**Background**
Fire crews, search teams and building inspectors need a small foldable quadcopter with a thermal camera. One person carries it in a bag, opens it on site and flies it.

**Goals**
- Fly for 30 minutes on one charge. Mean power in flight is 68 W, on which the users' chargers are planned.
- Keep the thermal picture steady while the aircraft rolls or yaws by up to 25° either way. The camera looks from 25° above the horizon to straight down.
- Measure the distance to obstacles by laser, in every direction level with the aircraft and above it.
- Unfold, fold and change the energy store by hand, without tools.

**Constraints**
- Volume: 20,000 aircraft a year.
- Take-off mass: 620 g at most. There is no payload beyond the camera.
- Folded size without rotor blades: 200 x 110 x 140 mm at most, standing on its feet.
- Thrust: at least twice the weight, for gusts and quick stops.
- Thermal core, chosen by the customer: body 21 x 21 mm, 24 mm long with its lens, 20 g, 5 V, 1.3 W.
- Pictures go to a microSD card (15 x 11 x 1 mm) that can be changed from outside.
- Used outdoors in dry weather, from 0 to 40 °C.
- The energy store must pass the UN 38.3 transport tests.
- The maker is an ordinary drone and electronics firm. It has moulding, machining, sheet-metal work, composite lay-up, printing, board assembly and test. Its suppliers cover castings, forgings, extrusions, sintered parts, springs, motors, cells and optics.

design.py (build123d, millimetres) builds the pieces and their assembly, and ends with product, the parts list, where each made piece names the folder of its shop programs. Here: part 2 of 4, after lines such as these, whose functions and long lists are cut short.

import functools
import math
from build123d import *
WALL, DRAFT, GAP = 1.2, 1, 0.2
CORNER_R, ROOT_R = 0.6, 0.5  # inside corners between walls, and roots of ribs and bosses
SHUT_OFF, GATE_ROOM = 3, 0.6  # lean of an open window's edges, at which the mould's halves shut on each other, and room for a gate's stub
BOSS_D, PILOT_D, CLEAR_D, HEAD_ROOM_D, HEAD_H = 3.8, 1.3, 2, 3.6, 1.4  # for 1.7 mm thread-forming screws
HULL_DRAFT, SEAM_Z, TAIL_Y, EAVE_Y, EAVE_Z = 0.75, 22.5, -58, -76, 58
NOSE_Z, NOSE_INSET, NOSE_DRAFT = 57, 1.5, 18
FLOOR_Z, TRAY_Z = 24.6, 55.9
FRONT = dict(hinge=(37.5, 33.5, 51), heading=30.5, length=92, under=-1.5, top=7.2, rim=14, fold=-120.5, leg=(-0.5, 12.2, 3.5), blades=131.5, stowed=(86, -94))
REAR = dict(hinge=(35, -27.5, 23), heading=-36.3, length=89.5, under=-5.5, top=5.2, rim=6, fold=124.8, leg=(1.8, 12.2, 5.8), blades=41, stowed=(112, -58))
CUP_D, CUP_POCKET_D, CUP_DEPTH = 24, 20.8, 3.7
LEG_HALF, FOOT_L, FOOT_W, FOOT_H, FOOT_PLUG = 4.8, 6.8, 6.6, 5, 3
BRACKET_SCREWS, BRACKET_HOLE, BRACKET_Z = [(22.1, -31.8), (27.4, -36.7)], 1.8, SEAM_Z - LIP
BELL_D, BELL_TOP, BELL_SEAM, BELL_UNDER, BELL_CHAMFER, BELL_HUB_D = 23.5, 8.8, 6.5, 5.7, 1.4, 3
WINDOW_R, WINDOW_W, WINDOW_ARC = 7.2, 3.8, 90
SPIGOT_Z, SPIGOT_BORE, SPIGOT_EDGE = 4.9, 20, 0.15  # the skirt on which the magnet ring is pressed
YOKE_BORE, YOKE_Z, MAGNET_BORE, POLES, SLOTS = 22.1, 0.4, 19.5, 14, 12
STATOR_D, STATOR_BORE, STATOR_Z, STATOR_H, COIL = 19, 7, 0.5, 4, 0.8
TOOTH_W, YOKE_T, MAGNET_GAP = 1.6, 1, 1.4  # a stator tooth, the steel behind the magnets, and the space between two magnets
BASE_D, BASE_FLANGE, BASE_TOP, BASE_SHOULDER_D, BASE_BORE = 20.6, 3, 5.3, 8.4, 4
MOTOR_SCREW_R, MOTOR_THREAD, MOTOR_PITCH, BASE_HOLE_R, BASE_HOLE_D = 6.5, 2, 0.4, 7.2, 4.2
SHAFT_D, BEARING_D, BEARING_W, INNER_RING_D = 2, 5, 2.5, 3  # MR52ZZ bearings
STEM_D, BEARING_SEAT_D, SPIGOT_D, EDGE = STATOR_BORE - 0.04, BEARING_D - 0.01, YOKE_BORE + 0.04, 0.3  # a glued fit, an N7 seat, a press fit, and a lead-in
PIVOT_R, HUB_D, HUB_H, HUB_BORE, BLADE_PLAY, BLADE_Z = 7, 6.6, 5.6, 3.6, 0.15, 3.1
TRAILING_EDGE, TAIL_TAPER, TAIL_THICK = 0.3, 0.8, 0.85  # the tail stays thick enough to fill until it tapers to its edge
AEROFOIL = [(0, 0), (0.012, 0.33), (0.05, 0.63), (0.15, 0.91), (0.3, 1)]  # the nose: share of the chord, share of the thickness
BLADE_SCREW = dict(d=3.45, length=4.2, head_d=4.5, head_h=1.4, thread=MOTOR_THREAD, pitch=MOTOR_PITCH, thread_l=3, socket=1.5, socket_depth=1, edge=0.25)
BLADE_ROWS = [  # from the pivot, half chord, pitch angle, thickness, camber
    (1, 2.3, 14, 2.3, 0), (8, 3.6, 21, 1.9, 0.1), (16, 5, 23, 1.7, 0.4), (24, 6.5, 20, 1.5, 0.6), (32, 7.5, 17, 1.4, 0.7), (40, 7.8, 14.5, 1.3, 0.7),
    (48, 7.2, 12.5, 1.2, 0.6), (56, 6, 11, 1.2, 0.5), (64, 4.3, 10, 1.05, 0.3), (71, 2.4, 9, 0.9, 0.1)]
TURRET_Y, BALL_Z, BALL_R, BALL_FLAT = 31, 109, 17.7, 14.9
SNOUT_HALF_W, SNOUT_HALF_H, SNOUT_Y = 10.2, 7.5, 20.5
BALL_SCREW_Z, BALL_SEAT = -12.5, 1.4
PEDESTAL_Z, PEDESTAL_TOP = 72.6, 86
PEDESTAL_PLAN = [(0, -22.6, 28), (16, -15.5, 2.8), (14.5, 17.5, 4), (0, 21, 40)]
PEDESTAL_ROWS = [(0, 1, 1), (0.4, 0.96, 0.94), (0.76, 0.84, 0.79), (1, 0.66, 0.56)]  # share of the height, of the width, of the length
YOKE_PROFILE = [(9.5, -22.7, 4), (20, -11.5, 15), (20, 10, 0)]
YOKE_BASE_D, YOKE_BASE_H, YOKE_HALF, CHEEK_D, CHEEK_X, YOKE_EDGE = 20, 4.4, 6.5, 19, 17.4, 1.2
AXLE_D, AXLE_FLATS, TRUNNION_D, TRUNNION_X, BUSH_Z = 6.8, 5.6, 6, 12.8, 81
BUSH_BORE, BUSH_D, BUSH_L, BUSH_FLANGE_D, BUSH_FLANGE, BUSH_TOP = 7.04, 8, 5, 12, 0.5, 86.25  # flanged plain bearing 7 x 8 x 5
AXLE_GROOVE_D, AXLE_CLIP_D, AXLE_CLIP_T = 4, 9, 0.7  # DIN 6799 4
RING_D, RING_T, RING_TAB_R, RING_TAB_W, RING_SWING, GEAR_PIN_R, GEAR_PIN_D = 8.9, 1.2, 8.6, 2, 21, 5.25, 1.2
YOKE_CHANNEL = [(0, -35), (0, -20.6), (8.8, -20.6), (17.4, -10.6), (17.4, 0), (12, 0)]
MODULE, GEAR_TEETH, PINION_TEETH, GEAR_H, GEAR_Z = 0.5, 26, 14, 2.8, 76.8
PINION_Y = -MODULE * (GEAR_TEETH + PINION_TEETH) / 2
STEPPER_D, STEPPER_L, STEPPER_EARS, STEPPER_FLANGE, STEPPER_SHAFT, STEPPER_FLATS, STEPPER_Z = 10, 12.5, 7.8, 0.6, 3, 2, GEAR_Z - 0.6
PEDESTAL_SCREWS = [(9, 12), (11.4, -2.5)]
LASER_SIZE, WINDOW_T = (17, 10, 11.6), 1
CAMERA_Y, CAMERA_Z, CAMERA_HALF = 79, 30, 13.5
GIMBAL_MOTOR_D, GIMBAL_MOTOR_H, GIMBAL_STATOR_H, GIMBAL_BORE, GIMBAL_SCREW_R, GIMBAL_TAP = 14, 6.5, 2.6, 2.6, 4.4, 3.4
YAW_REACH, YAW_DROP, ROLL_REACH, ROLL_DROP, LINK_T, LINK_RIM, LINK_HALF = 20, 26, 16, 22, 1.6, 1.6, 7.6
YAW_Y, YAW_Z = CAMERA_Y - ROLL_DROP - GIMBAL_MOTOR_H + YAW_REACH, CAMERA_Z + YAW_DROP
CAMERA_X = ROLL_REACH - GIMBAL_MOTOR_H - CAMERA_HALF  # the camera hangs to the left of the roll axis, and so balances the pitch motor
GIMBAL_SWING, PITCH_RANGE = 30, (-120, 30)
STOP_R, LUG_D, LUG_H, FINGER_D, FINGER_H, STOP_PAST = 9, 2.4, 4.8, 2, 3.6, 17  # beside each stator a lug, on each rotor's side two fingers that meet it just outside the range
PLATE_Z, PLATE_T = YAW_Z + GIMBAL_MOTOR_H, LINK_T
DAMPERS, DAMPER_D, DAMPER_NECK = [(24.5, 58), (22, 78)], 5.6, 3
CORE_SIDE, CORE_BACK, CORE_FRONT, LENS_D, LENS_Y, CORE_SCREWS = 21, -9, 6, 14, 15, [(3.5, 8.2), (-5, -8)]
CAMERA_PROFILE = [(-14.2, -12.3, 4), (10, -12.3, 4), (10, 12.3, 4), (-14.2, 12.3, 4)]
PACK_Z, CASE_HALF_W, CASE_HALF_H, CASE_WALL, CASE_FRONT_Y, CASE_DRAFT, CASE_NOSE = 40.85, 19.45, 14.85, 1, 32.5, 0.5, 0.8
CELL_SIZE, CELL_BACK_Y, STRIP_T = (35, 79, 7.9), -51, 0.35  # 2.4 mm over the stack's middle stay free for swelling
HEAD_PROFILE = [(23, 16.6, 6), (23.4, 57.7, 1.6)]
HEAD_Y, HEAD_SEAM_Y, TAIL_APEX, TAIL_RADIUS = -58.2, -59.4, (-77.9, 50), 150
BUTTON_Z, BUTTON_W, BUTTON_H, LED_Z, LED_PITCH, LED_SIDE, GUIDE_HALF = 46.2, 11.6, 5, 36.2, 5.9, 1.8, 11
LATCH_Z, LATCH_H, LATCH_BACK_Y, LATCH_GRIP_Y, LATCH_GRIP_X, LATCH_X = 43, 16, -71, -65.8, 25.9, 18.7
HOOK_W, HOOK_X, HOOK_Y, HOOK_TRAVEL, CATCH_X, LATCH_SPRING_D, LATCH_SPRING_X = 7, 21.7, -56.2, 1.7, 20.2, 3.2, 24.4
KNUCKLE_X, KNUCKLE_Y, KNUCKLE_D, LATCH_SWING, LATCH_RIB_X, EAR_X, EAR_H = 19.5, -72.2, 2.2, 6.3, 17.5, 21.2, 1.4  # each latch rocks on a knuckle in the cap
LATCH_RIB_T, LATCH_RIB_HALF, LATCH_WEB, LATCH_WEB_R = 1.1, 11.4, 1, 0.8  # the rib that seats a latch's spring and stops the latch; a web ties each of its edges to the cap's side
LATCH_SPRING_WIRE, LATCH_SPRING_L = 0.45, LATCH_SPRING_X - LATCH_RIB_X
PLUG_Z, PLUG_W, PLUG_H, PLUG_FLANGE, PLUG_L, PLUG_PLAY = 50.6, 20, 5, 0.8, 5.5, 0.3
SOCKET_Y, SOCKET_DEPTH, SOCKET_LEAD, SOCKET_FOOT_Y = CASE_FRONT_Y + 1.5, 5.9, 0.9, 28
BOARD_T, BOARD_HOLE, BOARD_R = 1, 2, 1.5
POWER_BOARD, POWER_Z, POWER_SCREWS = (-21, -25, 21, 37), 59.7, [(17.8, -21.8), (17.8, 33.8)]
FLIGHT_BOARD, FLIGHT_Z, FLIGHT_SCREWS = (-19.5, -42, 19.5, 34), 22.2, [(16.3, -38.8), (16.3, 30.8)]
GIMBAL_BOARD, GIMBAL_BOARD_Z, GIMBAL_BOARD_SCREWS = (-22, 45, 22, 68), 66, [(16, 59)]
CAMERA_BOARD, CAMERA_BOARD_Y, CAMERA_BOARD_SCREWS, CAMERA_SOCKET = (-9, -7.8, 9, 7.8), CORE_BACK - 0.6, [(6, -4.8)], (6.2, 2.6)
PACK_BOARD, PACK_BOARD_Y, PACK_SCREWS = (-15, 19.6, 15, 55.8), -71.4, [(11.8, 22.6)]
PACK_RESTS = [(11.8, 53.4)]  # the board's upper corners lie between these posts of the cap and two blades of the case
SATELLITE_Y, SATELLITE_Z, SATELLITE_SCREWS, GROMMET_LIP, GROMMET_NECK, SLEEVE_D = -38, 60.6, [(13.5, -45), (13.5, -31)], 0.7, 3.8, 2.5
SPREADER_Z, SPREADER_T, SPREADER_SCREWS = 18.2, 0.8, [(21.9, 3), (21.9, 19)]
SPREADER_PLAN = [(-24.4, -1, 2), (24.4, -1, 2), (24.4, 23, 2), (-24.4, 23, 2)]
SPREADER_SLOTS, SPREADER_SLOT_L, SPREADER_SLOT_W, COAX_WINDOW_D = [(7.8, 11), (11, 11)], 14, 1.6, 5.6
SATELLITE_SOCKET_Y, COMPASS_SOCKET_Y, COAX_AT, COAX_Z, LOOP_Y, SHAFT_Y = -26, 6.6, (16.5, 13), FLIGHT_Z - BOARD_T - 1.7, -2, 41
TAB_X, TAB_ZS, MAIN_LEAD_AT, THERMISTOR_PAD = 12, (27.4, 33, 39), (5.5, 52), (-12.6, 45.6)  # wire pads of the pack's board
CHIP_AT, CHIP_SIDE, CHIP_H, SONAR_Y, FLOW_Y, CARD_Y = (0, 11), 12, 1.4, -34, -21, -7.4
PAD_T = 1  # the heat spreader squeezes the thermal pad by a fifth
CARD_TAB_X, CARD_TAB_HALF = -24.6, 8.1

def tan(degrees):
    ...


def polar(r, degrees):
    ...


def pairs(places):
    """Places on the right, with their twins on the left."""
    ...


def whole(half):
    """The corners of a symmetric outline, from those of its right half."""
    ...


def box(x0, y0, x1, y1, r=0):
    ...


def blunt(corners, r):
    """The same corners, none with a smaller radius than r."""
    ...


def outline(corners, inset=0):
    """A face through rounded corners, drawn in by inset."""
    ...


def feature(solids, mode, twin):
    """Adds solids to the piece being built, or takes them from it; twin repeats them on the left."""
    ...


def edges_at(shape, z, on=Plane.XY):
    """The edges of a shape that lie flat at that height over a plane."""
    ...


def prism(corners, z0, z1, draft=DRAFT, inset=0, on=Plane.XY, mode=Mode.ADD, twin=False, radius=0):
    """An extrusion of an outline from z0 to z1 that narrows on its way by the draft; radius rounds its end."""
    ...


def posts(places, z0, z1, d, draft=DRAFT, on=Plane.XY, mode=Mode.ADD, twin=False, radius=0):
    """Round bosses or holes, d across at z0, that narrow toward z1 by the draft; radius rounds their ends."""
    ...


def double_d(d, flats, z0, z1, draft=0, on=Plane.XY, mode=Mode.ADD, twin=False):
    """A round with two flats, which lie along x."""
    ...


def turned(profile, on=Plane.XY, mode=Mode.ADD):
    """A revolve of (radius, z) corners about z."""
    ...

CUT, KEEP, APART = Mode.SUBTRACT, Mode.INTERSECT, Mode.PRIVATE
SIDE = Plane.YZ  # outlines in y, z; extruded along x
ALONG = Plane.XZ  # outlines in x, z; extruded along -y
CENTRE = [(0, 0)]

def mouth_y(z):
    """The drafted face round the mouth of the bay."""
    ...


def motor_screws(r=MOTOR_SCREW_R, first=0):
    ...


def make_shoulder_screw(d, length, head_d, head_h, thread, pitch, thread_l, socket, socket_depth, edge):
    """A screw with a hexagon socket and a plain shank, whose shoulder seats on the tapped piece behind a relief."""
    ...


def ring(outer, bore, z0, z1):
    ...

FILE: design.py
# ---- Motors and blades

def make_motor_base():
    low, seat, bore, stem = -CUP_DEPTH, BEARING_SEAT_D / 2, BASE_BORE / 2, STEM_D / 2
    with BuildPart() as base:
        turned([(seat + EDGE, low), (BASE_D / 2 - EDGE, low), (BASE_D / 2, low + EDGE), (BASE_D / 2, low + BASE_FLANGE), (BASE_SHOULDER_D / 2, low + BASE_FLANGE),
                (BASE_SHOULDER_D / 2, STATOR_Z), (stem, STATOR_Z), (stem, BASE_TOP - EDGE), (stem - EDGE, BASE_TOP),
                (seat + EDGE, BASE_TOP), (seat, BASE_TOP - EDGE), (seat, BASE_TOP - BEARING_W), (bore, BASE_TOP - BEARING_W), (bore, low + BEARING_W),
                (seat, low + BEARING_W), (seat, low + EDGE)])
        posts(motor_screws(), low, low + BASE_FLANGE, MOTOR_THREAD, 0, mode=CUT)
        posts(motor_screws(BASE_HOLE_R, 60), low, low + BASE_FLANGE, BASE_HOLE_D, 0, mode=CUT)
    return base.part


def make_lead_grommet():  # keeps the phase wires off the base's edges
    low, high, neck = -CUP_DEPTH, BASE_FLANGE - CUP_DEPTH, BASE_HOLE_D / 2
    with BuildPart() as grommet:
        turned([(1.5, low - 0.6), (neck + 0.25, low - 0.6), (neck + 0.25, low), (neck, low), (neck, high), (neck + 0.25, high), (neck, high + 0.3), (1.5, high + 0.3)])
    return grommet.part


def make_stator():
    with BuildPart() as stator:
        with BuildSketch(Plane.XY.offset(STATOR_Z)):
            Circle(STATOR_D / 2)
            Circle(STATOR_D / 2 - 0.7, mode=CUT)
            with PolarLocations(STATOR_D / 2, SLOTS, 180 / SLOTS):
                Rectangle(3, 1.2, mode=CUT)
            with PolarLocations(6.7, SLOTS):
                Rectangle(4.8, TOOTH_W)
            Circle(4.6)
            Circle(STATOR_BORE / 2, mode=CUT)
        extrude(amount=STATOR_H)
        turned([(0, STATOR_Z), (STATOR_BORE / 2 + 0.15, STATOR_Z), (STATOR_BORE / 2 - 0.05, STATOR_Z + 0.2), (0, STATOR_Z + 0.2)], mode=CUT)
    return stator.part


def make_winding():
    with BuildPart() as coil:
        sections = [SIDE.offset(x) * outline(box(-half, STATOR_Z - COIL, half, STATOR_Z + STATOR_H + COIL, 0.9)) for x, half in ((4.9, 1.2), (8.4, 1.95))]
        loft(sections, ruled=True)
        prism(box(-TOOTH_W / 2, STATOR_Z, TOOTH_W / 2, STATOR_Z + STATOR_H), 4, 9, 0, on=SIDE, mode=CUT)
    with BuildPart() as winding:
        with PolarLocations(0, SLOTS):
            add(coil.part)
        turned([(4.65, STATOR_Z - COIL + 0.1), (5.3, STATOR_Z - COIL + 0.1), (5.3, STATOR_Z - 0.1), (4.65, STATOR_Z - 0.1)])  # the links between the coils
    return winding.part


def make_magnet_ring():
    back, height = BELL_D / 2 - YOKE_T, STATOR_H + 0.4
    with BuildPart() as rotor:
        with BuildSketch(Plane.XY.offset(YOKE_Z)):
            Circle(back + 0.1)
            Circle(MAGNET_BORE / 2, mode=CUT)
            with PolarLocations(back, POLES):
                Rectangle(4, MAGNET_GAP, mode=CUT)
        extrude(amount=height)
        turned([(back, YOKE_Z), (BELL_D / 2, YOKE_Z), (BELL_D / 2, BELL_SEAM), (YOKE_BORE / 2 + 0.1, BELL_SEAM), (YOKE_BORE / 2, BELL_SEAM - 0.1),
                (YOKE_BORE / 2, YOKE_Z + height), (back, YOKE_Z + height)])
    return rotor.part


def make_bell():
    rim, spigot = BELL_D / 2, SPIGOT_D / 2
    with BuildPart() as bell:
        turned([(SHAFT_D / 2, BASE_TOP), (BELL_HUB_D / 2, BASE_TOP), (BELL_HUB_D / 2, BELL_UNDER), (SPIGOT_BORE / 2, BELL_UNDER), (SPIGOT_BORE / 2, SPIGOT_Z),
                (spigot - SPIGOT_EDGE, SPIGOT_Z), (spigot, SPIGOT_Z + SPIGOT_EDGE), (spigot, BELL_SEAM), (rim, BELL_SEAM), (rim, BELL_TOP - BELL_CHAMFER), (rim - BELL_CHAMFER, BELL_TOP), (SHAFT_D / 2, BELL_TOP)])
        with BuildSketch(Plane.XY.offset(BELL_UNDER)):
            for middle in (90, 270):
                SlotArc(Edge.make_circle(WINDOW_R, start_angle=middle - WINDOW_ARC / 2, end_angle=middle + WINDOW_ARC / 2), WINDOW_W)
        extrude(amount=BELL_TOP - BELL_UNDER, mode=CUT)
        posts(pairs([(PIVOT_R, 0)]), BELL_UNDER, BELL_TOP, MOTOR_THREAD, 0, mode=CUT)
    return bell.part


CLIP_Z = -CUP_DEPTH - 0.45


def make_motor_shaft():  # knurled in the bell, with a groove for DIN 6799 1.5
    r = SHAFT_D / 2 - 0.01
    with BuildPart() as shaft:
        turned([(0, CLIP_Z - 0.8), (r - 0.2, CLIP_Z - 0.8), (r, CLIP_Z - 0.6), (r, CLIP_Z), (0.75, CLIP_Z), (0.75, -CUP_DEPTH), (r, -CUP_DEPTH),
                (r, BASE_TOP), (r + 0.03, BASE_TOP), (r + 0.03, BELL_TOP - 0.2), (r - 0.2, BELL_TOP), (0, BELL_TOP)])
    return shaft.part


def make_bearing_outer():
    with BuildPart() as outer:
        add(ring(BEARING_D, INNER_RING_D + 0.1, 0, BEARING_W))
        chamfer(outer.edges().filter_by(GeomType.CIRCLE).group_by(SortBy.RADIUS)[-1], 0.15)
    return outer.part


def make_bearing_inner():
    return ring(INNER_RING_D, SHAFT_D, 0, BEARING_W)


def make_clip():  # DIN 6799 1.5
    with BuildPart() as clip:
        add(ring(4, 1.5, 0, 0.4))
        prism(box(0, -0.64, 3, 0.64), 0, 0.4, 0, mode=CUT)
    return clip.part


def blade_point(x, half, pitch, camber, hand, share, lift=0):
    """A point over the camber line of a blade's section, at that share of the chord from the nose."""
    across = 1 - 2 * share
    return Vector(x, hand * half * across, BLADE_Z + half * across * tan(pitch) + camber * (1 - across ** 2) + lift)


def blade_section(x, half, pitch, thick, camber, hand):
    """An aerofoil with a round nose and a fine trailing edge."""
    crest, tail = AEROFOIL[-1][0], 1 - TAIL_TAPER / (2 * half)
    side = [*((share, full * thick) for share, full in AEROFOIL), *((crest + k * (tail - crest), thick + k ** 3 * (TAIL_THICK - thick)) for k in (0.3, 0.6, 0.85, 1)), (1, TRAILING_EDGE)]
    round_about = [(-1, *row) for row in side[:0:-1]] + [(1, *row) for row in side]
    points = [blade_point(x, half, pitch, camber, hand, share, way * depth / 2) for way, share, depth in round_about]
    skin = Edge.make_spline(points, parameters=[1 + way * math.sqrt(share) for way, share, _ in round_about])
    return Wire([skin, Edge.make_line(points[-1], points[0])])


def make_blade(hand):
    with BuildPart() as blade:
        posts(CENTRE, 0, HUB_H, HUB_D, 0.6)
        fillet(blade.faces().sort_by(Axis.Z)[-1].edges(), 0.4)
        add(Solid.make_loft([blade_section(*row, hand) for row in BLADE_ROWS]))
        posts(CENTRE, 0, HUB_H, HUB_BORE, 0, mode=CUT)
        posts(CENTRE, BLADE_SCREW["length"] - BLADE_PLAY, HUB_H, BLADE_SCREW["head_d"] + 0.25, 0, mode=CUT)
    return blade.part


def make_ccw_blade():
    return make_blade(1)


def make_cw_blade():
    return make_blade(-1)


def make_blade_screw():
    return make_shoulder_screw(**BLADE_SCREW)


# ---- Turret

def pedestal_dome(inset=0, mode=Mode.ADD):
    sections = []
    for share, wide, long in PEDESTAL_ROWS:
        corners = [(x * wide, y * long, r * wide * long if r > 10 else r + 2.5 * share ** 2) for x, y, r in whole(PEDESTAL_PLAN)]
        z = PEDESTAL_Z - 0.3 * bool(inset) * (not share) + share * (PEDESTAL_TOP - PEDESTAL_Z - inset)
        sections.append((Pos(0, 0, z) * outline(corners, inset * (1.05 - 0.4 * share))).outer_wire())
    return feature([Solid.make_loft(sections)], mode, False)


def make_pedestal():
    ears = pairs([(STEPPER_EARS, PINION_Y)])
    with BuildPart() as inside:
        posts(CENTRE, BUSH_Z, PEDESTAL_TOP, BUSH_D + 2.6, -DRAFT)
        for way in (1, -1):
            rib = box(BUSH_D / 2 + 2.6, way * RING_TAB_W / 2, RING_TAB_R + 0.6, way * (RING_TAB_W / 2 + 1.2))
            prism(rib, GEAR_Z + GEAR_H + GAP, PEDESTAL_TOP, -0.6, on=Plane.XY.rotated((0, 0, 90 + way * RING_SWING)))
        posts(pairs(PEDESTAL_SCREWS), PEDESTAL_Z, PEDESTAL_TOP, BOSS_D, -DRAFT)
        posts(ears, STEPPER_Z, PEDESTAL_TOP, BOSS_D, -DRAFT)
        prism(box(-2.6, PINION_Y - 0.4, 2.6, PINION_Y + 0.4), GEAR_Z + GEAR_H + 0.3, PEDESTAL_TOP, -DRAFT)  # keeps the pinion on its shaft
        pedestal_dome(WALL / 2, KEEP)
    with BuildPart() as pedestal:
        pedestal_dome()
        pedestal_dome(WALL, CUT)
        add(inside.part)
        posts(CENTRE, BUSH_Z - 1, PEDESTAL_TOP + 1, BUSH_D - 0.06, 0, mode=CUT)
        posts(CENTRE, BUSH_TOP - BUSH_FLANGE, PEDESTAL_TOP + 1, BUSH_FLANGE_D + 0.3, 0, mode=CUT)
        posts(pairs(PEDESTAL_SCREWS), PEDESTAL_Z - 1, PEDESTAL_Z + 4.5, PILOT_D, 0, mode=CUT)
        posts(ears, STEPPER_Z - 1, STEPPER_Z + 4.4, PILOT_D, 0, mode=CUT)
    return pedestal.part


def make_pan_bush():
    bore, outer, under = BUSH_BORE / 2, BUSH_D / 2, -BUSH_FLANGE
    with BuildPart() as bush:
        turned([(bore, -BUSH_L), (outer - 0.2, -BUSH_L), (outer, 0.5 - BUSH_L), (outer, under), (BUSH_FLANGE_D / 2, under), (BUSH_FLANGE_D / 2, 0), (bore + 0.3, 0), (bore, -0.3)])
    return bush.part


def make_stop_ring():
    with BuildPart() as stop:
        posts(CENTRE, 0, RING_T, RING_D, 0)
        prism(box(-RING_TAB_W / 2, 0, RING_TAB_W / 2, RING_TAB_R, 0.4), 0, RING_T, 0)
        posts(CENTRE, 0, RING_T, AXLE_D + GAP, 0, mode=CUT)
    return stop.part


def make_axle_clip():  # DIN 6799 4
    with BuildPart() as clip:
        add(ring(AXLE_CLIP_D, AXLE_GROOVE_D, 0, AXLE_CLIP_T))
        prism(box(0, -1.67, AXLE_CLIP_D, 1.67), 0, AXLE_CLIP_T, 0, mode=CUT)
    return clip.part


def yoke_channel():
    """The way of the turret's leads through axle, arms and trunnions; in one trunnion it keys the tilt motor's shaft."""
    with BuildPart() as channel:
        with BuildSketch(ALONG):
            with BuildLine() as way:
                FilletPolyline(*YOKE_CHANNEL, radius=3.7)
            trace(way.line, 1.7)
            with Locations((14, 0)):
                Rectangle(5, STEPPER_SHAFT + 0.1)
            mirror(about=Plane.YZ)
        extrude(amount=STEPPER_FLATS / 2 + 0.02)
    return channel.part


def make_yoke_half():
    """The rear half, about the ball's centre; the front half is the same piece turned round."""
    base_z, foot = YOKE_PROFILE[0][1], GEAR_Z - BALL_Z
    groove = foot - AXLE_CLIP_T - 0.05
    with BuildPart() as cheeks:
        prism(box(BALL_FLAT + 0.3, -12, CHEEK_X, 12), 0, 12, 0.6, on=ALONG)
        disc = posts(CENTRE, BALL_FLAT, CHEEK_X - 0.15, CHEEK_D, 0, SIDE, APART)
        add(disc.fillet(YOKE_EDGE, disc.faces().sort_by(Axis.X)[-1].edges()), mode=KEEP)
    with BuildPart() as base:
        prism(box(-12, base_z, 12, base_z + YOKE_BASE_H), 0, 12, 0.6, on=ALONG)
        posts(CENTRE, base_z - 1, 0, YOKE_BASE_D, 0, mode=KEEP)
    with BuildPart() as yoke:
        prism(whole(YOKE_PROFILE), 0, YOKE_HALF + 1, 2, on=ALONG)
        prism(box(-YOKE_HALF, base_z - 10, YOKE_HALF, YOKE_HALF, YOKE_HALF - 0.01), -25, 25, 0, on=SIDE, mode=KEEP)
        fillet(yoke.edges().filter_by(lambda e: min(-v.Y for v in e.vertices()) > -0.01 and e.center().Y < -1 and e.center().Z > base_z + 0.3 and e.bounding_box().size.X < YOKE_BASE_D), YOKE_EDGE)
        add(posts(CENTRE, -1, 9, 2 * BALL_R + 1, -DRAFT, ALONG, APART) & prism(box(-BALL_FLAT - 0.4, -20, BALL_FLAT + 0.4, 20), -1, 9, -DRAFT, on=ALONG, mode=APART), mode=CUT)
        feature([cheeks.solid()], Mode.ADD, True)
        add(base.part)
        posts(CENTRE, TRUNNION_X, BALL_FLAT + 1, TRUNNION_D, 0, SIDE, twin=True)
        posts(CENTRE, GEAR_Z + GEAR_H - BALL_Z, base_z + 1, AXLE_D, 0)
        double_d(AXLE_D, AXLE_FLATS, foot, GEAR_Z + GEAR_H - BALL_Z)
        posts(CENTRE, groove, foot, AXLE_GROOVE_D, 0)
        posts(CENTRE, groove, groove - 1, AXLE_FLATS - 0.1, 15)
        split(bisect_by=ALONG)
        add(yoke_channel(), mode=CUT)
        posts([(17.4, 3.8)], 0, -1.4, 1.4, 0, ALONG)
        posts([(-17.4, 3.8)], 0, 1.7, 1.5, 0, ALONG, CUT)
    return yoke.part


def ball_half(way, inset=0, past=0, mode=Mode.ADD):
    """The front (1) or rear (-1) half of the ball, with its flats."""
    flats = prism(box(-BALL_FLAT, -30, BALL_FLAT, 30), way * past, -way * 25, DRAFT, inset, ALONG, APART)
    return feature(list((Solid.make_sphere(BALL_R - inset, Plane.YZ.rotated((90 * way, 0, 0))) & flats).solids()), mode, False)


SNOUT = box(-SNOUT_HALF_W, -SNOUT_HALF_H, SNOUT_HALF_W, SNOUT_HALF_H, 2)


def make_ball_front():
    with BuildPart() as inside:
        posts([(0, BALL_SCREW_Z)], 0, -15, BOSS_D, -DRAFT, ALONG)
        ball_half(1, WALL / 2, 0, KEEP)
    with BuildPart() as front:
        ball_half(1)
        prism(SNOUT, -SNOUT_Y, -6, -DRAFT, on=ALONG)
        fillet(front.edges(Select.NEW), CORNER_R)
        ball_half(1, WALL, 1, CUT)
        prism(SNOUT, -5, -SNOUT_Y + WALL, DRAFT, WALL - (SNOUT_Y - WALL - 5) * tan(DRAFT), ALONG, CUT, radius=ROOT_R)
        prism(SNOUT, -SNOUT_Y - 1, -SNOUT_Y + 2, 0, 2.4, ALONG, CUT)
        add(inside.part)
        posts([(0, BALL_SCREW_Z)], 1, -7.5, PILOT_D, 0, ALONG, CUT)
        posts(CENTRE, -20, 20, TRUNNION_D + GAP, 0, SIDE, CUT)
    return front.part


def make_ball_rear():
    flange = TRUNNION_X - 0.3
    with BuildPart() as inside:
        posts([(0, BALL_SCREW_Z)], 0, 15, 5.6, -DRAFT, ALONG)
        for x in (1, 7):
            prism(box(x, -7, x + 1, 7), 0, 18, -0.6, on=ALONG)
        for z in (STEPPER_EARS - 1.5, 1.5 - STEPPER_EARS):
            prism(box(flange - 2, z - 0.55, 15, z + 0.55), 0, 18, -0.6, on=ALONG)
        ball_half(-1, WALL / 2, 0, KEEP)
        posts(CENTRE, -1, flange, STEPPER_D + 0.1, 0, SIDE, CUT)
        prism(box(flange - STEPPER_FLANGE - 0.25, -10, flange + 0.2, 10), -1, 4.4, 0.6, on=ALONG, mode=CUT)
    with BuildPart() as rear:
        ball_half(-1)
        ball_half(-1, WALL, 1, CUT)
        add(inside.part)
        posts([(0, BALL_SCREW_Z)], BALL_SEAT, 20, HEAD_ROOM_D - 0.1, -0.6, ALONG, CUT)
        posts([(0, BALL_SCREW_Z)], -1, 2, CLEAR_D, 0, ALONG, CUT)
        posts(CENTRE, 12.5, 20, TRUNNION_D + GAP, 0, SIDE, CUT, True)
    return rear.part


def make_laser_window():
    with BuildPart() as window:
        prism(SNOUT, 0, WINDOW_T, 0, WALL + GATE_ROOM)
        prism(SNOUT, WINDOW_T, WINDOW_T + WALL, 0, 2.5)
    return window.part


def make_laser():
    wide, deep, high = LASER_SIZE
    with BuildPart() as laser:
        prism(box(-wide / 2, -high / 2, wide / 2, high / 2, 1), -deep, 0, 0)
        posts(pairs([(4, 0)]), 0, -1, 6, 0, mode=CUT)
    return laser.part


def make_stepper():
    with BuildPart() as stepper:
        posts(CENTRE, 0, -STEPPER_L, STEPPER_D, 0)
        prism(box(-STEPPER_EARS - 1.9, -1.9, STEPPER_EARS + 1.9, 1.9, 1.8), -STEPPER_FLANGE, 0, 0)
        posts(pairs([(STEPPER_EARS, 0)]), -1, 0, 1.8, 0, mode=CUT)
        posts(CENTRE, 0, -3, STEPPER_SHAFT + 0.06, 0, mode=CUT)
    return stepper.part


def make_stepper_shaft():
    with BuildPart() as shaft:
        posts(CENTRE, -2.95, 0.25, STEPPER_SHAFT, 0)
        double_d(STEPPER_SHAFT, STEPPER_FLATS, 0.25, 3.4)
    return shaft.part


def gear_face(teeth, phase=0, backlash=0.1):
    """Involute teeth of 20 degrees, the first turned off x by phase, in pitches."""
    pitch = MODULE * teeth / 2
    base, tip, root = pitch * math.cos(math.radians(20)), pitch + MODULE, pitch - 1.25 * MODULE
    involute = lambda r: math.degrees(math.sqrt(max(r * r / base / base - 1, 0)) - math.acos(min(base / r, 1)))
    half = lambda r: 90 / teeth - math.degrees(backlash / 2 / pitch) + involute(pitch) - involute(r)
    radii = [root, *(base + (tip - base) * f for f in (0.1, 0.4, 0.7, 1))]
    edges = []
    for k in range(teeth):
        middle = 360 * (k + phase) / teeth
        rising, falling = ([polar(r, middle + way * half(r)) for r in radii[::-way]] for way in (-1, 1))
        edges += [Edge.make_spline([Vector(p) for p in rising]), Edge.make_three_point_arc(rising[-1], polar(tip, middle), falling[0]), Edge.make_spline([Vector(p) for p in falling]),
                  Edge.make_three_point_arc(falling[-1], polar(root, middle + 180 / teeth), polar(root, middle + 360 / teeth - half(root)))]
    return Face(Wire(edges))


def make_pan_gear():
    with BuildPart() as gear:
        extrude(gear_face(GEAR_TEETH), GEAR_H, dir=(0, 0, 1))
        posts([(0, -GEAR_PIN_R)], GEAR_H, GEAR_H + RING_T, GEAR_PIN_D, 0)
        double_d(AXLE_D + 0.06, AXLE_FLATS + 0.06, 0, GEAR_H, mode=CUT)
    return gear.part


def make_pan_pinion():
    with BuildPart() as pinion:
        extrude(gear_face(PINION_TEETH, 0.5), GEAR_H, dir=(0, 0, 1))
        double_d(STEPPER_SHAFT - 0.06, STEPPER_FLATS - 0.06, 0, GEAR_H, mode=CUT)
    return pinion.part


# ---- Gimbal

GIMBAL_SCREWS = [(0, GIMBAL_SCREW_R), (0, -GIMBAL_SCREW_R)]


def make_gimbal_stator():
    with BuildPart() as stator:
        turned([(GIMBAL_BORE / 2, 0), (GIMBAL_MOTOR_D / 2, 0), (GIMBAL_MOTOR_D / 2, GIMBAL_STATOR_H), (2.5, GIMBAL_STATOR_H), (2.5, GIMBAL_MOTOR_H - 1.05), (GIMBAL_BORE / 2, GIMBAL_MOTOR_H - 1.05)])
        posts(GIMBAL_SCREWS, 0, GIMBAL_STATOR_H, 1.6, 0, mode=CUT)
    return stator.part


def make_gimbal_rotor():
    low, top = GIMBAL_STATOR_H + GAP, GIMBAL_MOTOR_H
    with BuildPart() as rotor:
        turned([(2.53, low), (GIMBAL_MOTOR_D / 2, low), (GIMBAL_MOTOR_D / 2, top - 0.4), (GIMBAL_MOTOR_D / 2 - 0.4, top), (GIMBAL_BORE / 2, top), (GIMBAL_BORE / 2, top - 1), (2.53, top - 1)])
        posts(GIMBAL_SCREWS, top, top - GIMBAL_TAP, 1.6, 0, mode=CUT)
    return rotor.part


def stop_fingers(lug, swing):
    """The places of two fingers about a rotor, for a lug at that angle and a range (from, to)."""
    return [polar(STOP_R, lug - swing[1] - STOP_PAST), polar(STOP_R, lug - swing[0] + STOP_PAST)]


LINK_FINGERS = stop_fingers(-90, (-GIMBAL_SWING, GIMBAL_SWING))


def make_link(reach, drop):
    """An angle with a rotor's seat on top (z = 0) and the next stator's seat inside its upright leg."""
    back, half = -reach - LINK_T, LINK_HALF
    with BuildPart() as level:
        prism(box(-half - 0.3, -LINK_T - LINK_RIM - 0.3, half + 0.3, 2), back, half + 1, 0.6, on=SIDE)
        prism(box(-half + 1.3, -8, half - 1.3, -LINK_T - 0.2), -reach, half + 1, -0.6, on=SIDE, mode=CUT)
        prism([(-11, -5, 0), (-3, -LINK_T - 0.3, 0), (half + 1, -LINK_T - 0.1, 0), (half + 1, -5, 0)], -10, 10, 0, on=ALONG, mode=CUT)  # the rims end short of the camera's sweep
        prism([(back, -10, 0), (half + 0.2, -10, 4), (half + 0.2, 10, half + 0.2), (back, 10, 0)], -6, 0, 0, mode=KEEP)
    upright = [(-half - 0.3, 0, 0), (-half - 0.3, -drop - half, half), (half + 0.3, -drop - half, half), (half + 0.3, 0, 0)]
    with BuildPart() as link:
        prism(upright, -reach, back - LINK_RIM, 0.6, on=SIDE)
        add(level.part)
        prism([(y, z or 2, r) for y, z, r in upright], back, back - 3, 0, WALL, SIDE, CUT)
        prism([(back - 2, -4, 0), (back - 2, 1, 0), (back + 1.6, 1, 0)], -10, 10, 0, on=ALONG, mode=CUT)
        posts(LINK_FINGERS, 0, FINGER_H, FINGER_D)
        posts([(0, STOP_R - drop)], -reach, LUG_H - reach, LUG_D, on=SIDE)
        posts(GIMBAL_SCREWS, -3, 1, 1.8, 0, mode=CUT)
        posts(CENTRE, -3, 1, GIMBAL_BORE + 1, 0, mode=CUT)
        posts([(y, -drop) for _, y in GIMBAL_SCREWS], back - 1, -reach, 1.8, 0, SIDE, CUT)
        posts([(0, -drop)], back - 1, -reach, GIMBAL_BORE + 1, 0, SIDE, CUT)
        prism(box(-2.2, -8, 2.2, -LINK_T - 0.4, 0.6), back - 1, -reach, 0, on=SIDE, mode=CUT)
    return link.part


def make_gimbal_link():
    return make_link(YAW_REACH, YAW_DROP)


def make_roll_link():
    return make_link(ROLL_REACH, ROLL_DROP)

def make_gimbal_plate():
    (back_x, back_y), (front_x, front_y) = DAMPERS
    plan = [(0, 57, 20), (back_x + 3.6, back_y - 5.5, 3.6), (back_x + 3.6, back_y + 4, 3), (14, 66, 3), (14, 71, 3), (front_x + 3.6, front_y - 3.5, 3), (front_x + 3.6, front_y + 3.6, 3.6), (0, 79, 30)]
    with BuildPart() as plate:
        prism(whole(plan), PLATE_Z, PLATE_Z + PLATE_T, 0)
        posts([(STOP_R, YAW_Y)], PLATE_Z, PLATE_Z - LUG_H, LUG_D)
        posts(pairs(GIMBAL_BOARD_SCREWS), PLATE_Z + PLATE_T, GIMBAL_BOARD_Z, BOSS_D + 0.2)
        posts(pairs(GIMBAL_BOARD_SCREWS), PLATE_Z, GIMBAL_BOARD_Z, PILOT_D, 0, mode=CUT)
        posts(pairs(DAMPERS), PLATE_Z, PLATE_Z + PLATE_T, DAMPER_NECK, 0, mode=CUT)
        posts(pairs([(GIMBAL_SCREW_R, YAW_Y)]), PLATE_Z, PLATE_Z + PLATE_T, 1.8, 0, mode=CUT)
        posts([(0, YAW_Y)], PLATE_Z, PLATE_Z + PLATE_T, GIMBAL_BORE + 1, 0, mode=CUT)
    return plate.part


def make_damper():
    low, high, r, neck = WALL, PLATE_Z - NOSE_Z, DAMPER_D / 2, DAMPER_NECK / 2
    with BuildPart() as damper:
        turned([(0.7, -1.2), (neck + 0.2, -1.2), (r - 0.5, 0), (neck, 0), (neck, low), (r - 0.6, low), (r, low + 1.3), (r, high - 1.3), (r - 0.6, high), (neck, high),
                (neck, high + PLATE_T), (r - 0.5, high + PLATE_T), (neck + 0.2, high + PLATE_T + 1.2), (0.7, high + PLATE_T + 1.2),
                (0.7, high - 0.6), (r - 0.8, high - 1.5), (r - 0.8, low + 1.5), (0.7, low + 0.6)])
    return damper.part


def camera_half():
    with BuildPart() as half:
        prism(CAMERA_PROFILE, 0, CAMERA_HALF, on=SIDE)
        fillet(half.faces().sort_by(Axis.X)[-1].edges(), 2)
        posts(CENTRE, -9, -LENS_Y - 0.5, LENS_D + 2.6, 0, ALONG)
        split(bisect_by=SIDE)
        prism(CAMERA_PROFILE, -1, CAMERA_HALF - WALL, DRAFT, WALL, SIDE, CUT)
        posts(CENTRE, -7, -LENS_Y - 1, LENS_D + GAP, 0, ALONG, CUT)
        posts(CORE_SCREWS, CORE_SIDE / 2, CAMERA_HALF - 0.6, 4, 0, SIDE)
        posts(CORE_SCREWS, CORE_SIDE / 2, CAMERA_HALF, 1.8, 0, SIDE, CUT)
    return half.part


def make_camera_right_half():
    with BuildPart() as right:
        add(camera_half())
        posts(stop_fingers(180, PITCH_RANGE), CAMERA_HALF, CAMERA_HALF + FINGER_H, FINGER_D, on=SIDE)
        posts([(x, y) for x, y in GIMBAL_SCREWS], CORE_SIDE / 2, CAMERA_HALF, 1.8, 0, SIDE, CUT)
        posts(CENTRE, CORE_SIDE / 2, CAMERA_HALF, GIMBAL_BORE + 1, 0, SIDE, CUT)
    return right.part


def make_camera_left_half():
    with BuildPart() as left:
        add(camera_half().mirror(Plane.YZ))
    return left.part


def make_thermal_core():
    half = CORE_SIDE / 2
    with BuildPart() as core:
        prism(box(-half, -half, half, half, 0.8), -CORE_BACK, -CORE_FRONT, 0, on=ALONG)
        turned([(0, CORE_FRONT), (LENS_D / 2, CORE_FRONT), (LENS_D / 2, LENS_Y), (LENS_D / 2 - 1.5, LENS_Y), (LENS_D / 2 - 2.5, LENS_Y - 1.2), (0, LENS_Y - 0.6)], ALONG.reverse())
        posts(CORE_SCREWS, half, half - 3.8, 1.6, 0, SIDE, CUT, True)
        posts(pairs(CAMERA_BOARD_SCREWS), -CORE_BACK, -CAMERA_BOARD_Y, 3.4, 0, ALONG)
        posts(pairs(CAMERA_BOARD_SCREWS), -CAMERA_BOARD_Y, -CAMERA_BOARD_Y - 3.8, 1.6, 0, ALONG, CUT)
    return core.part


# ---- Battery

CASE_PROFILE = box(-CASE_HALF_W, PACK_Z - CASE_HALF_H, CASE_HALF_W, PACK_Z + CASE_HALF_H, 2.2)


def hook_notches(mode=APART):
    return prism(box(16, LATCH_Z - HOOK_W / 2 - 0.15, 26, LATCH_Z + HOOK_W / 2 + 0.15), -CELL_BACK_Y, -HEAD_Y + 2, -SHUT_OFF, on=ALONG, mode=mode, twin=True)


def latch_slots(mode=APART):
    slot = box(19, LATCH_Z - LATCH_H / 2 - 0.15, 26, LATCH_Z + LATCH_H / 2 + 0.15)
    return prism(slot, -LATCH_BACK_Y + 0.15, -HEAD_SEAM_Y - 1, -0.6, on=ALONG, mode=mode, twin=True)


def make_battery_case():
    board, top = -PACK_BOARD_Y - BOARD_T, PACK_Z + CASE_HALF_H - CASE_WALL
    with BuildPart() as room:  # two ribs in its nose keep the cells off the plug's terminals
        prism(blunt(CASE_PROFILE, 2.6), -HEAD_Y + 2, -CASE_FRONT_Y + WALL, CASE_DRAFT, CASE_WALL, ALONG)
        prism(box(13 - WALL / 2, PACK_Z - CASE_HALF_H, 13 + WALL / 2, top), -CASE_FRONT_Y + WALL, -CELL_BACK_Y - CELL_SIZE[1] - GAP, 0.5, on=ALONG, mode=CUT, twin=True)
        fillet(edges_at(room, -CASE_FRONT_Y + WALL, ALONG), CORNER_R)
    with BuildPart() as case:
        prism(CASE_PROFILE, -HEAD_Y, -CASE_FRONT_Y, CASE_DRAFT, on=ALONG)
        chamfer(case.faces().sort_by(Axis.Y)[-1].edges(), CASE_NOSE)
        prism(whole(HEAD_PROFILE), -HEAD_SEAM_Y, -HEAD_Y, 0, on=ALONG)
        fillet(case.faces().filter_by(lambda f: abs(f.center().Y - HEAD_Y) < 0.01)[0].inner_wires()[0].edges(), ROOT_R)
        add(room.part, mode=CUT)
        for z in (HEAD_PROFILE[0][1] + 2, HEAD_PROFILE[1][1] - 2):  # tongues that locate the cap
            prism(box(-16, z - 0.55, 16, z + 0.55), -HEAD_SEAM_Y, -HEAD_SEAM_Y + 1.2, 3, on=ALONG)
        for z in (LATCH_Z - 14, LATCH_Z + 8):  # the pack stops on these pads, right beside its hooks
            prism([(HEAD_Y - 0.3, z, 0), (mouth_y(z), z, 0), (mouth_y(z + 4), z + 4, 0), (HEAD_Y - 0.3, z + 4, 0)], CATCH_X + 0.7, 22.7, 0, on=SIDE, twin=True)
        posts(pairs(PACK_SCREWS), -HEAD_SEAM_Y, board, BOSS_D + 0.4, on=ALONG)
        posts(pairs(PACK_SCREWS), board, board - 4.4, PILOT_D, 0, ALONG, CUT)
        posts(pairs(PACK_SCREWS), -HEAD_Y, board - 5.4, 2.2, on=ALONG, mode=CUT)
        for x, _ in pairs(PACK_RESTS):
            prism(box(x - 2.5, top + 0.05, x + 2.5, top + 1.3), -HEAD_SEAM_Y, board, 0.5, on=ALONG)
        hook_notches(CUT)
        prism(box(-PLUG_W / 2, PLUG_Z - PLUG_H / 2, PLUG_W / 2, PLUG_Z + PLUG_H / 2, 0.5), -CASE_FRONT_Y + 2, -CASE_FRONT_Y - 1, 0, on=ALONG, mode=CUT)
    return case.part


def head_shape(inset=0, past=0):
    """The tail of the pack: a tapered box that ends in a shallow dome."""
    y, z = TAIL_APEX
    dome = Solid.make_sphere(TAIL_RADIUS - inset, Plane((0, y + TAIL_RADIUS, z)))
    rear = [(x - 1.6, z + (0.7 if z < 30 else -0.2), r) for x, z, r in HEAD_PROFILE]
    sections = [(ALONG.offset(-at) * outline(blunt(whole(corners), inset + 0.8), inset)).outer_wire() for at, corners in ((HEAD_SEAM_Y + past, HEAD_PROFILE), (y - 1, rear))]
    return (Solid.make_loft(sections, ruled=True) & dome).solid()


BUTTON_SHAPE = box(-BUTTON_W / 2, BUTTON_Z - BUTTON_H / 2, BUTTON_W / 2, BUTTON_Z + BUTTON_H / 2, 1.4)
LED_XS = [(k - 1.5) * LED_PITCH for k in range(4)]
PANEL_Y = -75.4  # the flat inner face behind the button and the lamps


def diamond(x, side):
    return [(x + dx, LED_Z + dz, 0.3) for dx, dz in (polar(side / math.sqrt(2), 90 * k) for k in range(4))]


def make_battery_cap():
    notch = KNUCKLE_D / 2 + 0.05
    half = [(LATCH_RIB_X, LATCH_RIB_HALF - LATCH_WEB, LATCH_WEB_R), (24, LATCH_RIB_HALF - LATCH_WEB, 0), (24, LATCH_RIB_HALF, 0), (LATCH_RIB_X - LATCH_RIB_T, LATCH_RIB_HALF, LATCH_WEB_R + LATCH_WEB)]
    rib = [(x, LATCH_Z + way * z, r) for way in (1, -1) for x, z, r in half[::way]]
    with BuildPart() as inside:
        for z in (LATCH_Z - LATCH_H / 2 - 0.8, LATCH_Z + LATCH_H / 2 + 0.8):
            prism(box(KNUCKLE_X - notch - 1.1, z - 0.5, 24, z + 0.5), -KNUCKLE_Y - 1.4, 80, -0.6, on=ALONG, twin=True)  # cradles of the latches' knuckles
            prism(box(EAR_X, z - 0.6, 24, z + 0.6), -HEAD_SEAM_Y + 1.4, -LATCH_GRIP_Y + 2, 0, on=ALONG, twin=True)  # square seats of their ears
        prism(box(KNUCKLE_X - notch, KNUCKLE_Y - notch, KNUCKLE_X + notch, KNUCKLE_Y + 3, notch - 0.01), LATCH_Z - LATCH_H, LATCH_Z + LATCH_H, 0, mode=CUT, twin=True)
        posts(pairs(PACK_RESTS), -PACK_BOARD_Y + 0.1, 80, BOSS_D - 0.2, -DRAFT, ALONG)
        prism(box(-12, LED_Z - 2.6, 12, BUTTON_Z + 4.2, 1), -PANEL_Y, 80, 0, on=ALONG)
        add(head_shape(WALL / 2), mode=KEEP)
    with BuildPart() as room:
        add(head_shape(WALL + 0.1, 0.5))
        fillet(room.faces().sort_by(Axis.Y)[0].edges(), CORNER_R)
        prism(rib, -HEAD_SEAM_Y + 2, 80, -0.5, on=ALONG, mode=CUT, twin=True)
        fillet(room.edges(Select.NEW), ROOT_R)
    with BuildPart() as cap:
        add(head_shape())
        fillet(cap.faces().sort_by(Axis.Y)[0].edges(), 1.1)
        add(room.part, mode=CUT)
        add(inside.part)
        posts(pairs(PACK_RESTS), -PACK_BOARD_Y - 1, -PACK_BOARD_Y + 3.6, 1.6, 0, ALONG, CUT)
        latch_slots(CUT)
        prism(BUTTON_SHAPE, 74, 80, 0, -0.15, ALONG, CUT)
        for x in LED_XS:
            prism(diamond(x, LED_SIDE), 74, 80, 0, on=ALONG, mode=CUT)
    return cap.part


def make_latch():
    """The right latch, with z = 0 at its middle; the left one is the same piece turned over."""
    face, front, tip, tall = 22.7, HEAD_SEAM_Y - 0.1, CELL_BACK_Y - 0.4, LATCH_H / 2 + EAR_H
    pad = box(LATCH_BACK_Y, -LATCH_H / 2, front, LATCH_H / 2, 0.8)
    with BuildPart() as latch:
        for x in (LATCH_X, face):
            prism(pad, KNUCKLE_X, x, 0.6, on=SIDE)
        prism([(KNUCKLE_X, front, 0), (face + 1, front - 0.6, 0), (face + 1, front + 1, 0), (KNUCKLE_X, front + 1, 0)], -tall, tall, 0, mode=CUT)
        prism(box(LATCH_GRIP_Y - 3.6, -LATCH_H / 2 + 0.6, LATCH_GRIP_Y + 3.6, LATCH_H / 2 - 0.6, 2), face, LATCH_GRIP_X, 14, on=SIDE)
        posts([(KNUCKLE_X, KNUCKLE_Y)], -tall, tall, KNUCKLE_D, 0)
        prism(box(LATCH_X, KNUCKLE_Y, 2 * KNUCKLE_X - LATCH_X, LATCH_BACK_Y + 1), 1 - LATCH_H / 2, LATCH_H / 2 - 1, 0)
        prism(box(front - 4.2, -tall, front - 1.5, tall, 0.5), LATCH_X, EAR_X, 0, on=SIDE)
        hook = [(LATCH_X, front - 1), (CATCH_X - 0.3, front - 1), (CATCH_X - 0.3, HOOK_Y), (HOOK_X, HOOK_Y), (HOOK_X, HOOK_Y + 0.5), (KNUCKLE_X, tip), (LATCH_X, tip - 0.3)]
        prism([(x, y, 0) for x, y in hook], -HOOK_W / 2, HOOK_W / 2, 0)
        posts([(LATCH_GRIP_Y, 0)], LATCH_X, LATCH_SPRING_X, LATCH_SPRING_D + 0.5, DRAFT, SIDE, CUT)
        for z in (-4.9, 4.9):
            prism(box(LATCH_GRIP_Y - 3.4, z - 1.6, LATCH_GRIP_Y + 4.4, z + 1.6, 0.6), LATCH_X, face - WALL, DRAFT, on=SIDE, mode=CUT)
    return latch.part


def make_latch_spring():
    return ring(LATCH_SPRING_D, LATCH_SPRING_D - 2 * LATCH_SPRING_WIRE, 0, LATCH_SPRING_L)


SWITCH_H, PLUNGER_H, PLUNGER_SUNK, SWITCH_TRAVEL, BUTTON_PLAY = 0.8, 0.7, 0.5, 0.25, 0.25
BUTTON_TRAVEL = BUTTON_PLAY + SWITCH_TRAVEL


def make_button():
    with BuildPart() as button:
        prism(BUTTON_SHAPE, -PANEL_Y, -TAIL_APEX[0] + 0.4, 0, on=ALONG)
        fillet(button.faces().sort_by(Axis.Y)[0].edges(), 0.4)
        prism(BUTTON_SHAPE, -PANEL_Y - 1, -PANEL_Y, 0, -1, ALONG)
        posts([(0, BUTTON_Z)], -PACK_BOARD_Y + SWITCH_H + PLUNGER_H + BUTTON_PLAY, -PANEL_Y - 1, 2.4, 0, ALONG)
    return button.part


def make_light_guide():
    with BuildPart() as guide:
        prism(box(-GUIDE_HALF, LED_Z - 1.9, GUIDE_HALF, LED_Z + 1.9, 0.6), -PANEL_Y - 1.2, -PANEL_Y, 0, on=ALONG)
        for x in LED_XS:
            prism(diamond(x, LED_SIDE - 0.1), -PANEL_Y, 77.3, 0, on=ALONG)
            posts([(x, LED_Z)], -PANEL_Y - 2.8, -PANEL_Y - 1.2, 2, 0, ALONG)
    return guide.part


def make_switch():
    with BuildPart() as switch:
        prism(box(-2.6, -2.6, 2.6, 2.6, 0.5), 0, SWITCH_H, 0)
        posts(CENTRE, SWITCH_H, SWITCH_H - PLUNGER_SUNK, 2.06, 0, mode=CUT)
    return switch.part


def make_plunger():
    with BuildPart() as plunger:
        posts(CENTRE, SWITCH_H - PLUNGER_SUNK + SWITCH_TRAVEL, SWITCH_H + PLUNGER_H, 2, 0)
    return plunger.part


def make_cell():
    wide, long, thick = CELL_SIZE
    with BuildPart() as cell:
        prism(box(-wide / 2, 0, wide / 2, thick, 1.6), 0, -long, 0, on=ALONG)
    return cell.part


def make_thermistor():
    with BuildPart() as thermistor:
        prism(box(-1.8, 0, 1.8, 12, 0.8), 0, 0.5, 0)
    return thermistor.part


PLUG_SHAPE = box(-PLUG_W / 2, -PLUG_H / 2, PLUG_W / 2, PLUG_H / 2, 0.5)
PLUG_BLADES = [(k - 2.5) * 3 for k in range(6)]


def make_battery_plug():
    """y = 0 where its flange bears on the case."""
    with BuildPart() as plug:
        prism(PLUG_SHAPE, WALL, -PLUG_L, 0, 0.05, ALONG)
        chamfer(plug.faces().sort_by(Axis.Y)[-1].edges(), 0.4)
        prism(PLUG_SHAPE, 0, -PLUG_FLANGE, 0, -0.9, ALONG)
        for x in PLUG_BLADES:
            prism(box(x - 0.35, -1.9, x + 0.35, 1.9), -1.2, -PLUG_L, 0, on=ALONG, mode=CUT)
            prism(box(x - 0.3, -1.2, x + 0.3, 1.2), WALL, WALL + 1.2, 0, on=ALONG)
    return plug.part


def make_battery_socket():
    """y = 0 at its mouth; its foot reaches back over the pack to the pins in the power board."""
    half, top, floor = PLUG_W / 2 + 1.9, POWER_Z - PLUG_Z, SOCKET_DEPTH - 1.2
    with BuildPart() as socket:
        prism(box(-half, -PLUG_H / 2 - 1.8, half, top, 0.3), 0, -SOCKET_DEPTH, 0, on=ALONG)
        prism(box(-half, TRAY_Z - PLUG_Z, half, top, 0.3), SOCKET_Y - SOCKET_FOOT_Y, 0, 0, on=ALONG)
        prism(PLUG_SHAPE, 0, -floor, 0, -PLUG_PLAY, ALONG, CUT)
        prism(PLUG_SHAPE, 0, -SOCKET_LEAD, 45, -PLUG_PLAY - SOCKET_LEAD, ALONG, CUT)
        for x in PLUG_BLADES:
            prism([(x + dx, y, 0) for dx, y in ((-0.35, floor), (-0.35, 1.4), (0, 0.7), (0.35, 1.4), (0.35, floor))], -1.5, 1.5, 0)
    return socket.part


# ---- Boards and sensors

def bare_board(corners, screws):
    with BuildPart() as board:
        prism(box(*corners, BOARD_R), 0, BOARD_T, 0)
        posts(pairs(screws), 0, BOARD_T, BOARD_HOLE, 0, mode=CUT)
    return board.part


def make_power_board():
    return bare_board(POWER_BOARD, POWER_SCREWS)


FLIGHT_OUTLINE = box(*FLIGHT_BOARD, BOARD_R)  # it is fitted with its parts downward, so the tab for the card is drawn on the left
FLIGHT_OUTLINE += [(x, CARD_Y + way * CARD_TAB_HALF, 1) for x, way in ((FLIGHT_BOARD[0], 1), (CARD_TAB_X, 1), (CARD_TAB_X, -1), (FLIGHT_BOARD[0], -1))]


def make_flight_board():
    with BuildPart() as board:
        prism(FLIGHT_OUTLINE, 0, BOARD_T, 0)
        posts(pairs(FLIGHT_SCREWS), 0, BOARD_T, BOARD_HOLE, 0, mode=CUT)
    return board.part


def make_gimbal_board():
    return bare_board(GIMBAL_BOARD, GIMBAL_BOARD_SCREWS)


def make_camera_board():
    return bare_board(CAMERA_BOARD, CAMERA_BOARD_SCREWS)


def make_pack_board():
    return bare_board(PACK_BOARD, PACK_SCREWS)


def make_satellite_module():
    with BuildPart() as module:
        prism(box(-17, -10.5, 17, 10.5, 1.5), 0, 1, 0)
        prism(box(-9, -9, 9, 9, 1.5), 1, 5, 0)
        posts([(1.2, 0)], 5, 5.5, 2, 0)
        prism(box(-8, -7, 8, 7, 0.5), 0, -2, 0)
        posts([(x, y - SATELLITE_Y) for x, y in pairs(SATELLITE_SCREWS)], 0, 1, GROMMET_NECK, 0, mode=CUT)
    return module.part


def make_grommet():
    neck, low, high = GROMMET_NECK / 2, -GROMMET_LIP, BOARD_T + GROMMET_LIP
    with BuildPart() as grommet:
        turned([(SLEEVE_D / 2, low), (2.6, low), (2.6, 0), (neck, 0), (neck, BOARD_T), (2.6, BOARD_T), (2.6, high), (SLEEVE_D / 2, high)])
    return grommet.part


def make_grommet_sleeve():
    """The screw clamps through this, and leaves the rubber soft."""
    return ring(SLEEVE_D, 1.8, -GROMMET_LIP, BOARD_T + GROMMET_LIP)


def make_heat_spreader():
    with BuildPart() as spreader:
        prism(SPREADER_PLAN, 0, SPREADER_T, 0)
        posts(pairs(SPREADER_SCREWS), 0, SPREADER_T, CLEAR_D, 0, mode=CUT)
        posts(pairs([COAX_AT]), 0, SPREADER_T, COAX_WINDOW_D, 0, mode=CUT)  # the antenna plugs, 2.5 high, stand in these
        with BuildSketch():
            with Locations(pairs(SPREADER_SLOTS)):
                SlotCenterToCenter(SPREADER_SLOT_L, SPREADER_SLOT_W, rotation=90)
        extrude(amount=SPREADER_T, mode=CUT)
    return spreader.part


def make_video_chip():
    with BuildPart() as chip:
        Box(CHIP_SIDE, CHIP_SIDE, CHIP_H, align=(Align.CENTER, Align.CENTER, Align.MAX))
    return chip.part


def make_thermal_pad():
    with BuildPart() as pad:
        Box(CHIP_SIDE, CHIP_SIDE, PAD_T, align=(Align.CENTER, Align.CENTER, Align.MAX))
    return pad.part


def make_sonar():
    with BuildPart() as sonar:
        turned([(0, 0), (5, 0), (5, -8.6), (4.2, -8.6), (4.2, -8), (0, -8)])
    return sonar.part


def make_flow_camera():
    with BuildPart() as camera:
        prism(box(-4, -4, 4, 4, 0.5), 0, -4, 0)
        turned([(0, -4), (3, -4), (3, -8.2), (1.5, -8.2), (1, -7.6), (0, -7.6)])
    return camera.part


def make_screw(d, length, head_d, head_h, point):
    """A pan head screw with a cross recess."""
    with BuildPart() as screw:
        turned([(0, head_h), (0.33 * head_d, head_h), (head_d / 2, 0.5 * head_h), (head_d / 2, 0), (d / 2, 0), (d / 2, point - length),
                (0.1 * d if point > d / 2 else d / 2 - point, -length), (0, -length)])
        for turn in (0, 90):
            prism(box(-0.5 * d, -0.12 * d, 0.5 * d, 0.12 * d), head_h, 0.45 * head_h, 0, on=Plane.XY.rotated((0, 0, turn)), mode=CUT)
    return screw.part


def tapping_screw(length):
    return make_screw(1.7, length, 3.2, HEAD_H, 1.36)


# ---- Places

def arm_place(arm, side):
    x, y, z = arm["hinge"]
    return Pos(side * x, y, z) * Rot(0, 0, arm["heading"] if side > 0 else 180 - arm["heading"])


def motor_place(arm, side):
    return arm_place(arm, side) * Pos(arm["length"], 0, arm["rim"])


def rotor_place(arm, side):
    return Pos(motor_place(arm, side).position) * Rot(0, 0, arm["blades"] if side > 0 else 180 - arm["blades"])


def blade_places(arm, side):
    return [rotor_place(arm, side) * Rot(0, 0, turn) * Pos(PIVOT_R, 0, BELL_TOP + BLADE_PLAY / 2) for turn in (0, 180)]


def antenna_place(side):
    """Upright in a front leg, on its inner wall."""
    inner, _, foot = FRONT["leg"]
    lean = (foot - FOOT_L / 2 - inner) / (FRONT["hinge"][2] + FRONT["under"] + 0.3 - FOOT_H)
    return arm_place(FRONT, side) * Pos(FRONT["length"] + inner + WALL + 0.02, 0, FRONT["under"]) * Rot(0, -math.degrees(math.atan(lean)), 0)


def compass_place():
    """Low in the right front leg, on its outer wall, far from the pack's current and from the magnets."""
    _, outer, foot = FRONT["leg"]
    lean = (outer - 0.9 - foot - FOOT_L / 2) / (FRONT["hinge"][2] + FRONT["under"] + 0.3 - FOOT_H)
    ankle = Pos(FRONT["length"] + foot + FOOT_L / 2 - WALL - 0.02, 0, FOOT_H - FRONT["hinge"][2])
    return arm_place(FRONT, 1) * ankle * Rot(0, math.degrees(math.atan(lean)), 0) * Pos(0, 0, 13)


def heads(places, z, way, frame=Location()):
    return [frame * Pos(x, y, z) * way for x, y in places]


def at(place, x=0, y=0, z=0):
    return [round(v, 3) for v in (place * Pos(x, y, z)).position]


ARMS = [(FRONT, 1), (FRONT, -1), (REAR, 1), (REAR, -1)]
CORNERS = ["front right", "front left", "rear right", "rear left"]
UP, DOWN = Rot(0, 0, 0), Rot(180, 0, 0)  # where a screw's head looks
TURRET, BALL, CAMERA = Pos(0, TURRET_Y, 0), Pos(0, TURRET_Y, BALL_Z), Pos(CAMERA_X, CAMERA_Y, CAMERA_Z)
YAW_LINK = Location(Plane((0, YAW_Y, YAW_Z), (0, 1, 0), (0, 0, 1)))
ROLL_LINK = Location(Plane((0, CAMERA_Y - ROLL_DROP, CAMERA_Z), (-1, 0, 0), (0, -1, 0)))
OWN_MOTOR = Pos(0, 0, GIMBAL_MOTOR_H) * DOWN
ROLL_MOTOR, PITCH_MOTOR = (link * Location(Plane((-reach, 0, -drop), (0, 0, 1), (1, 0, 0))) for link, reach, drop in ((YAW_LINK, YAW_REACH, YAW_DROP), (ROLL_LINK, ROLL_REACH, ROLL_DROP)))
GIMBAL_STATORS = [YAW_LINK * OWN_MOTOR, ROLL_MOTOR, PITCH_MOTOR]
GIMBAL_ROTORS = [YAW_LINK * OWN_MOTOR, ROLL_LINK * OWN_MOTOR, PITCH_MOTOR]
CAMERA_PANEL = CAMERA * Location(ALONG.offset(-CAMERA_BOARD_Y))  # the front face of the camera's board
STEPPERS = [Pos(0, TURRET_Y + PINION_Y, STEPPER_Z), BALL * Location(Plane((TRUNNION_X - 0.3, 0, 0), (0, 0, 1), (1, 0, 0)))]
WINDOW = BALL * Location(ALONG.reverse().offset(SNOUT_Y - WALL - WINDOW_T))
PACK_PANEL = Location(ALONG.offset(-PACK_BOARD_Y))  # the rear face of the pack's board
FLIGHT_PANEL = Pos(0, 0, FLIGHT_Z - BOARD_T)  # the lower face of the flight board
LATCHES = [Pos(0, 0, LATCH_Z), Pos(0, 0, LATCH_Z) * Rot(0, 180, 0)]
CELLS = [Pos(0, HEAD_Y - 2, PACK_Z - CASE_HALF_H + CASE_WALL) * Rot(CASE_DRAFT, 0, 0) * Pos(0, CELL_BACK_Y - HEAD_Y + 2, k * CELL_SIZE[2]) for k in range(3)]
THERMISTOR = CELLS[2] * Pos(THERMISTOR_PAD[0], 2, CELL_SIZE[2])
BRACKETS = [Pos(0, 0, BRACKET_Z), Pos(0, 0, SEAM_Z) * Rot(0, 180, 0)]
BEARING_ZS = (-CUP_DEPTH, BASE_TOP - BEARING_W)
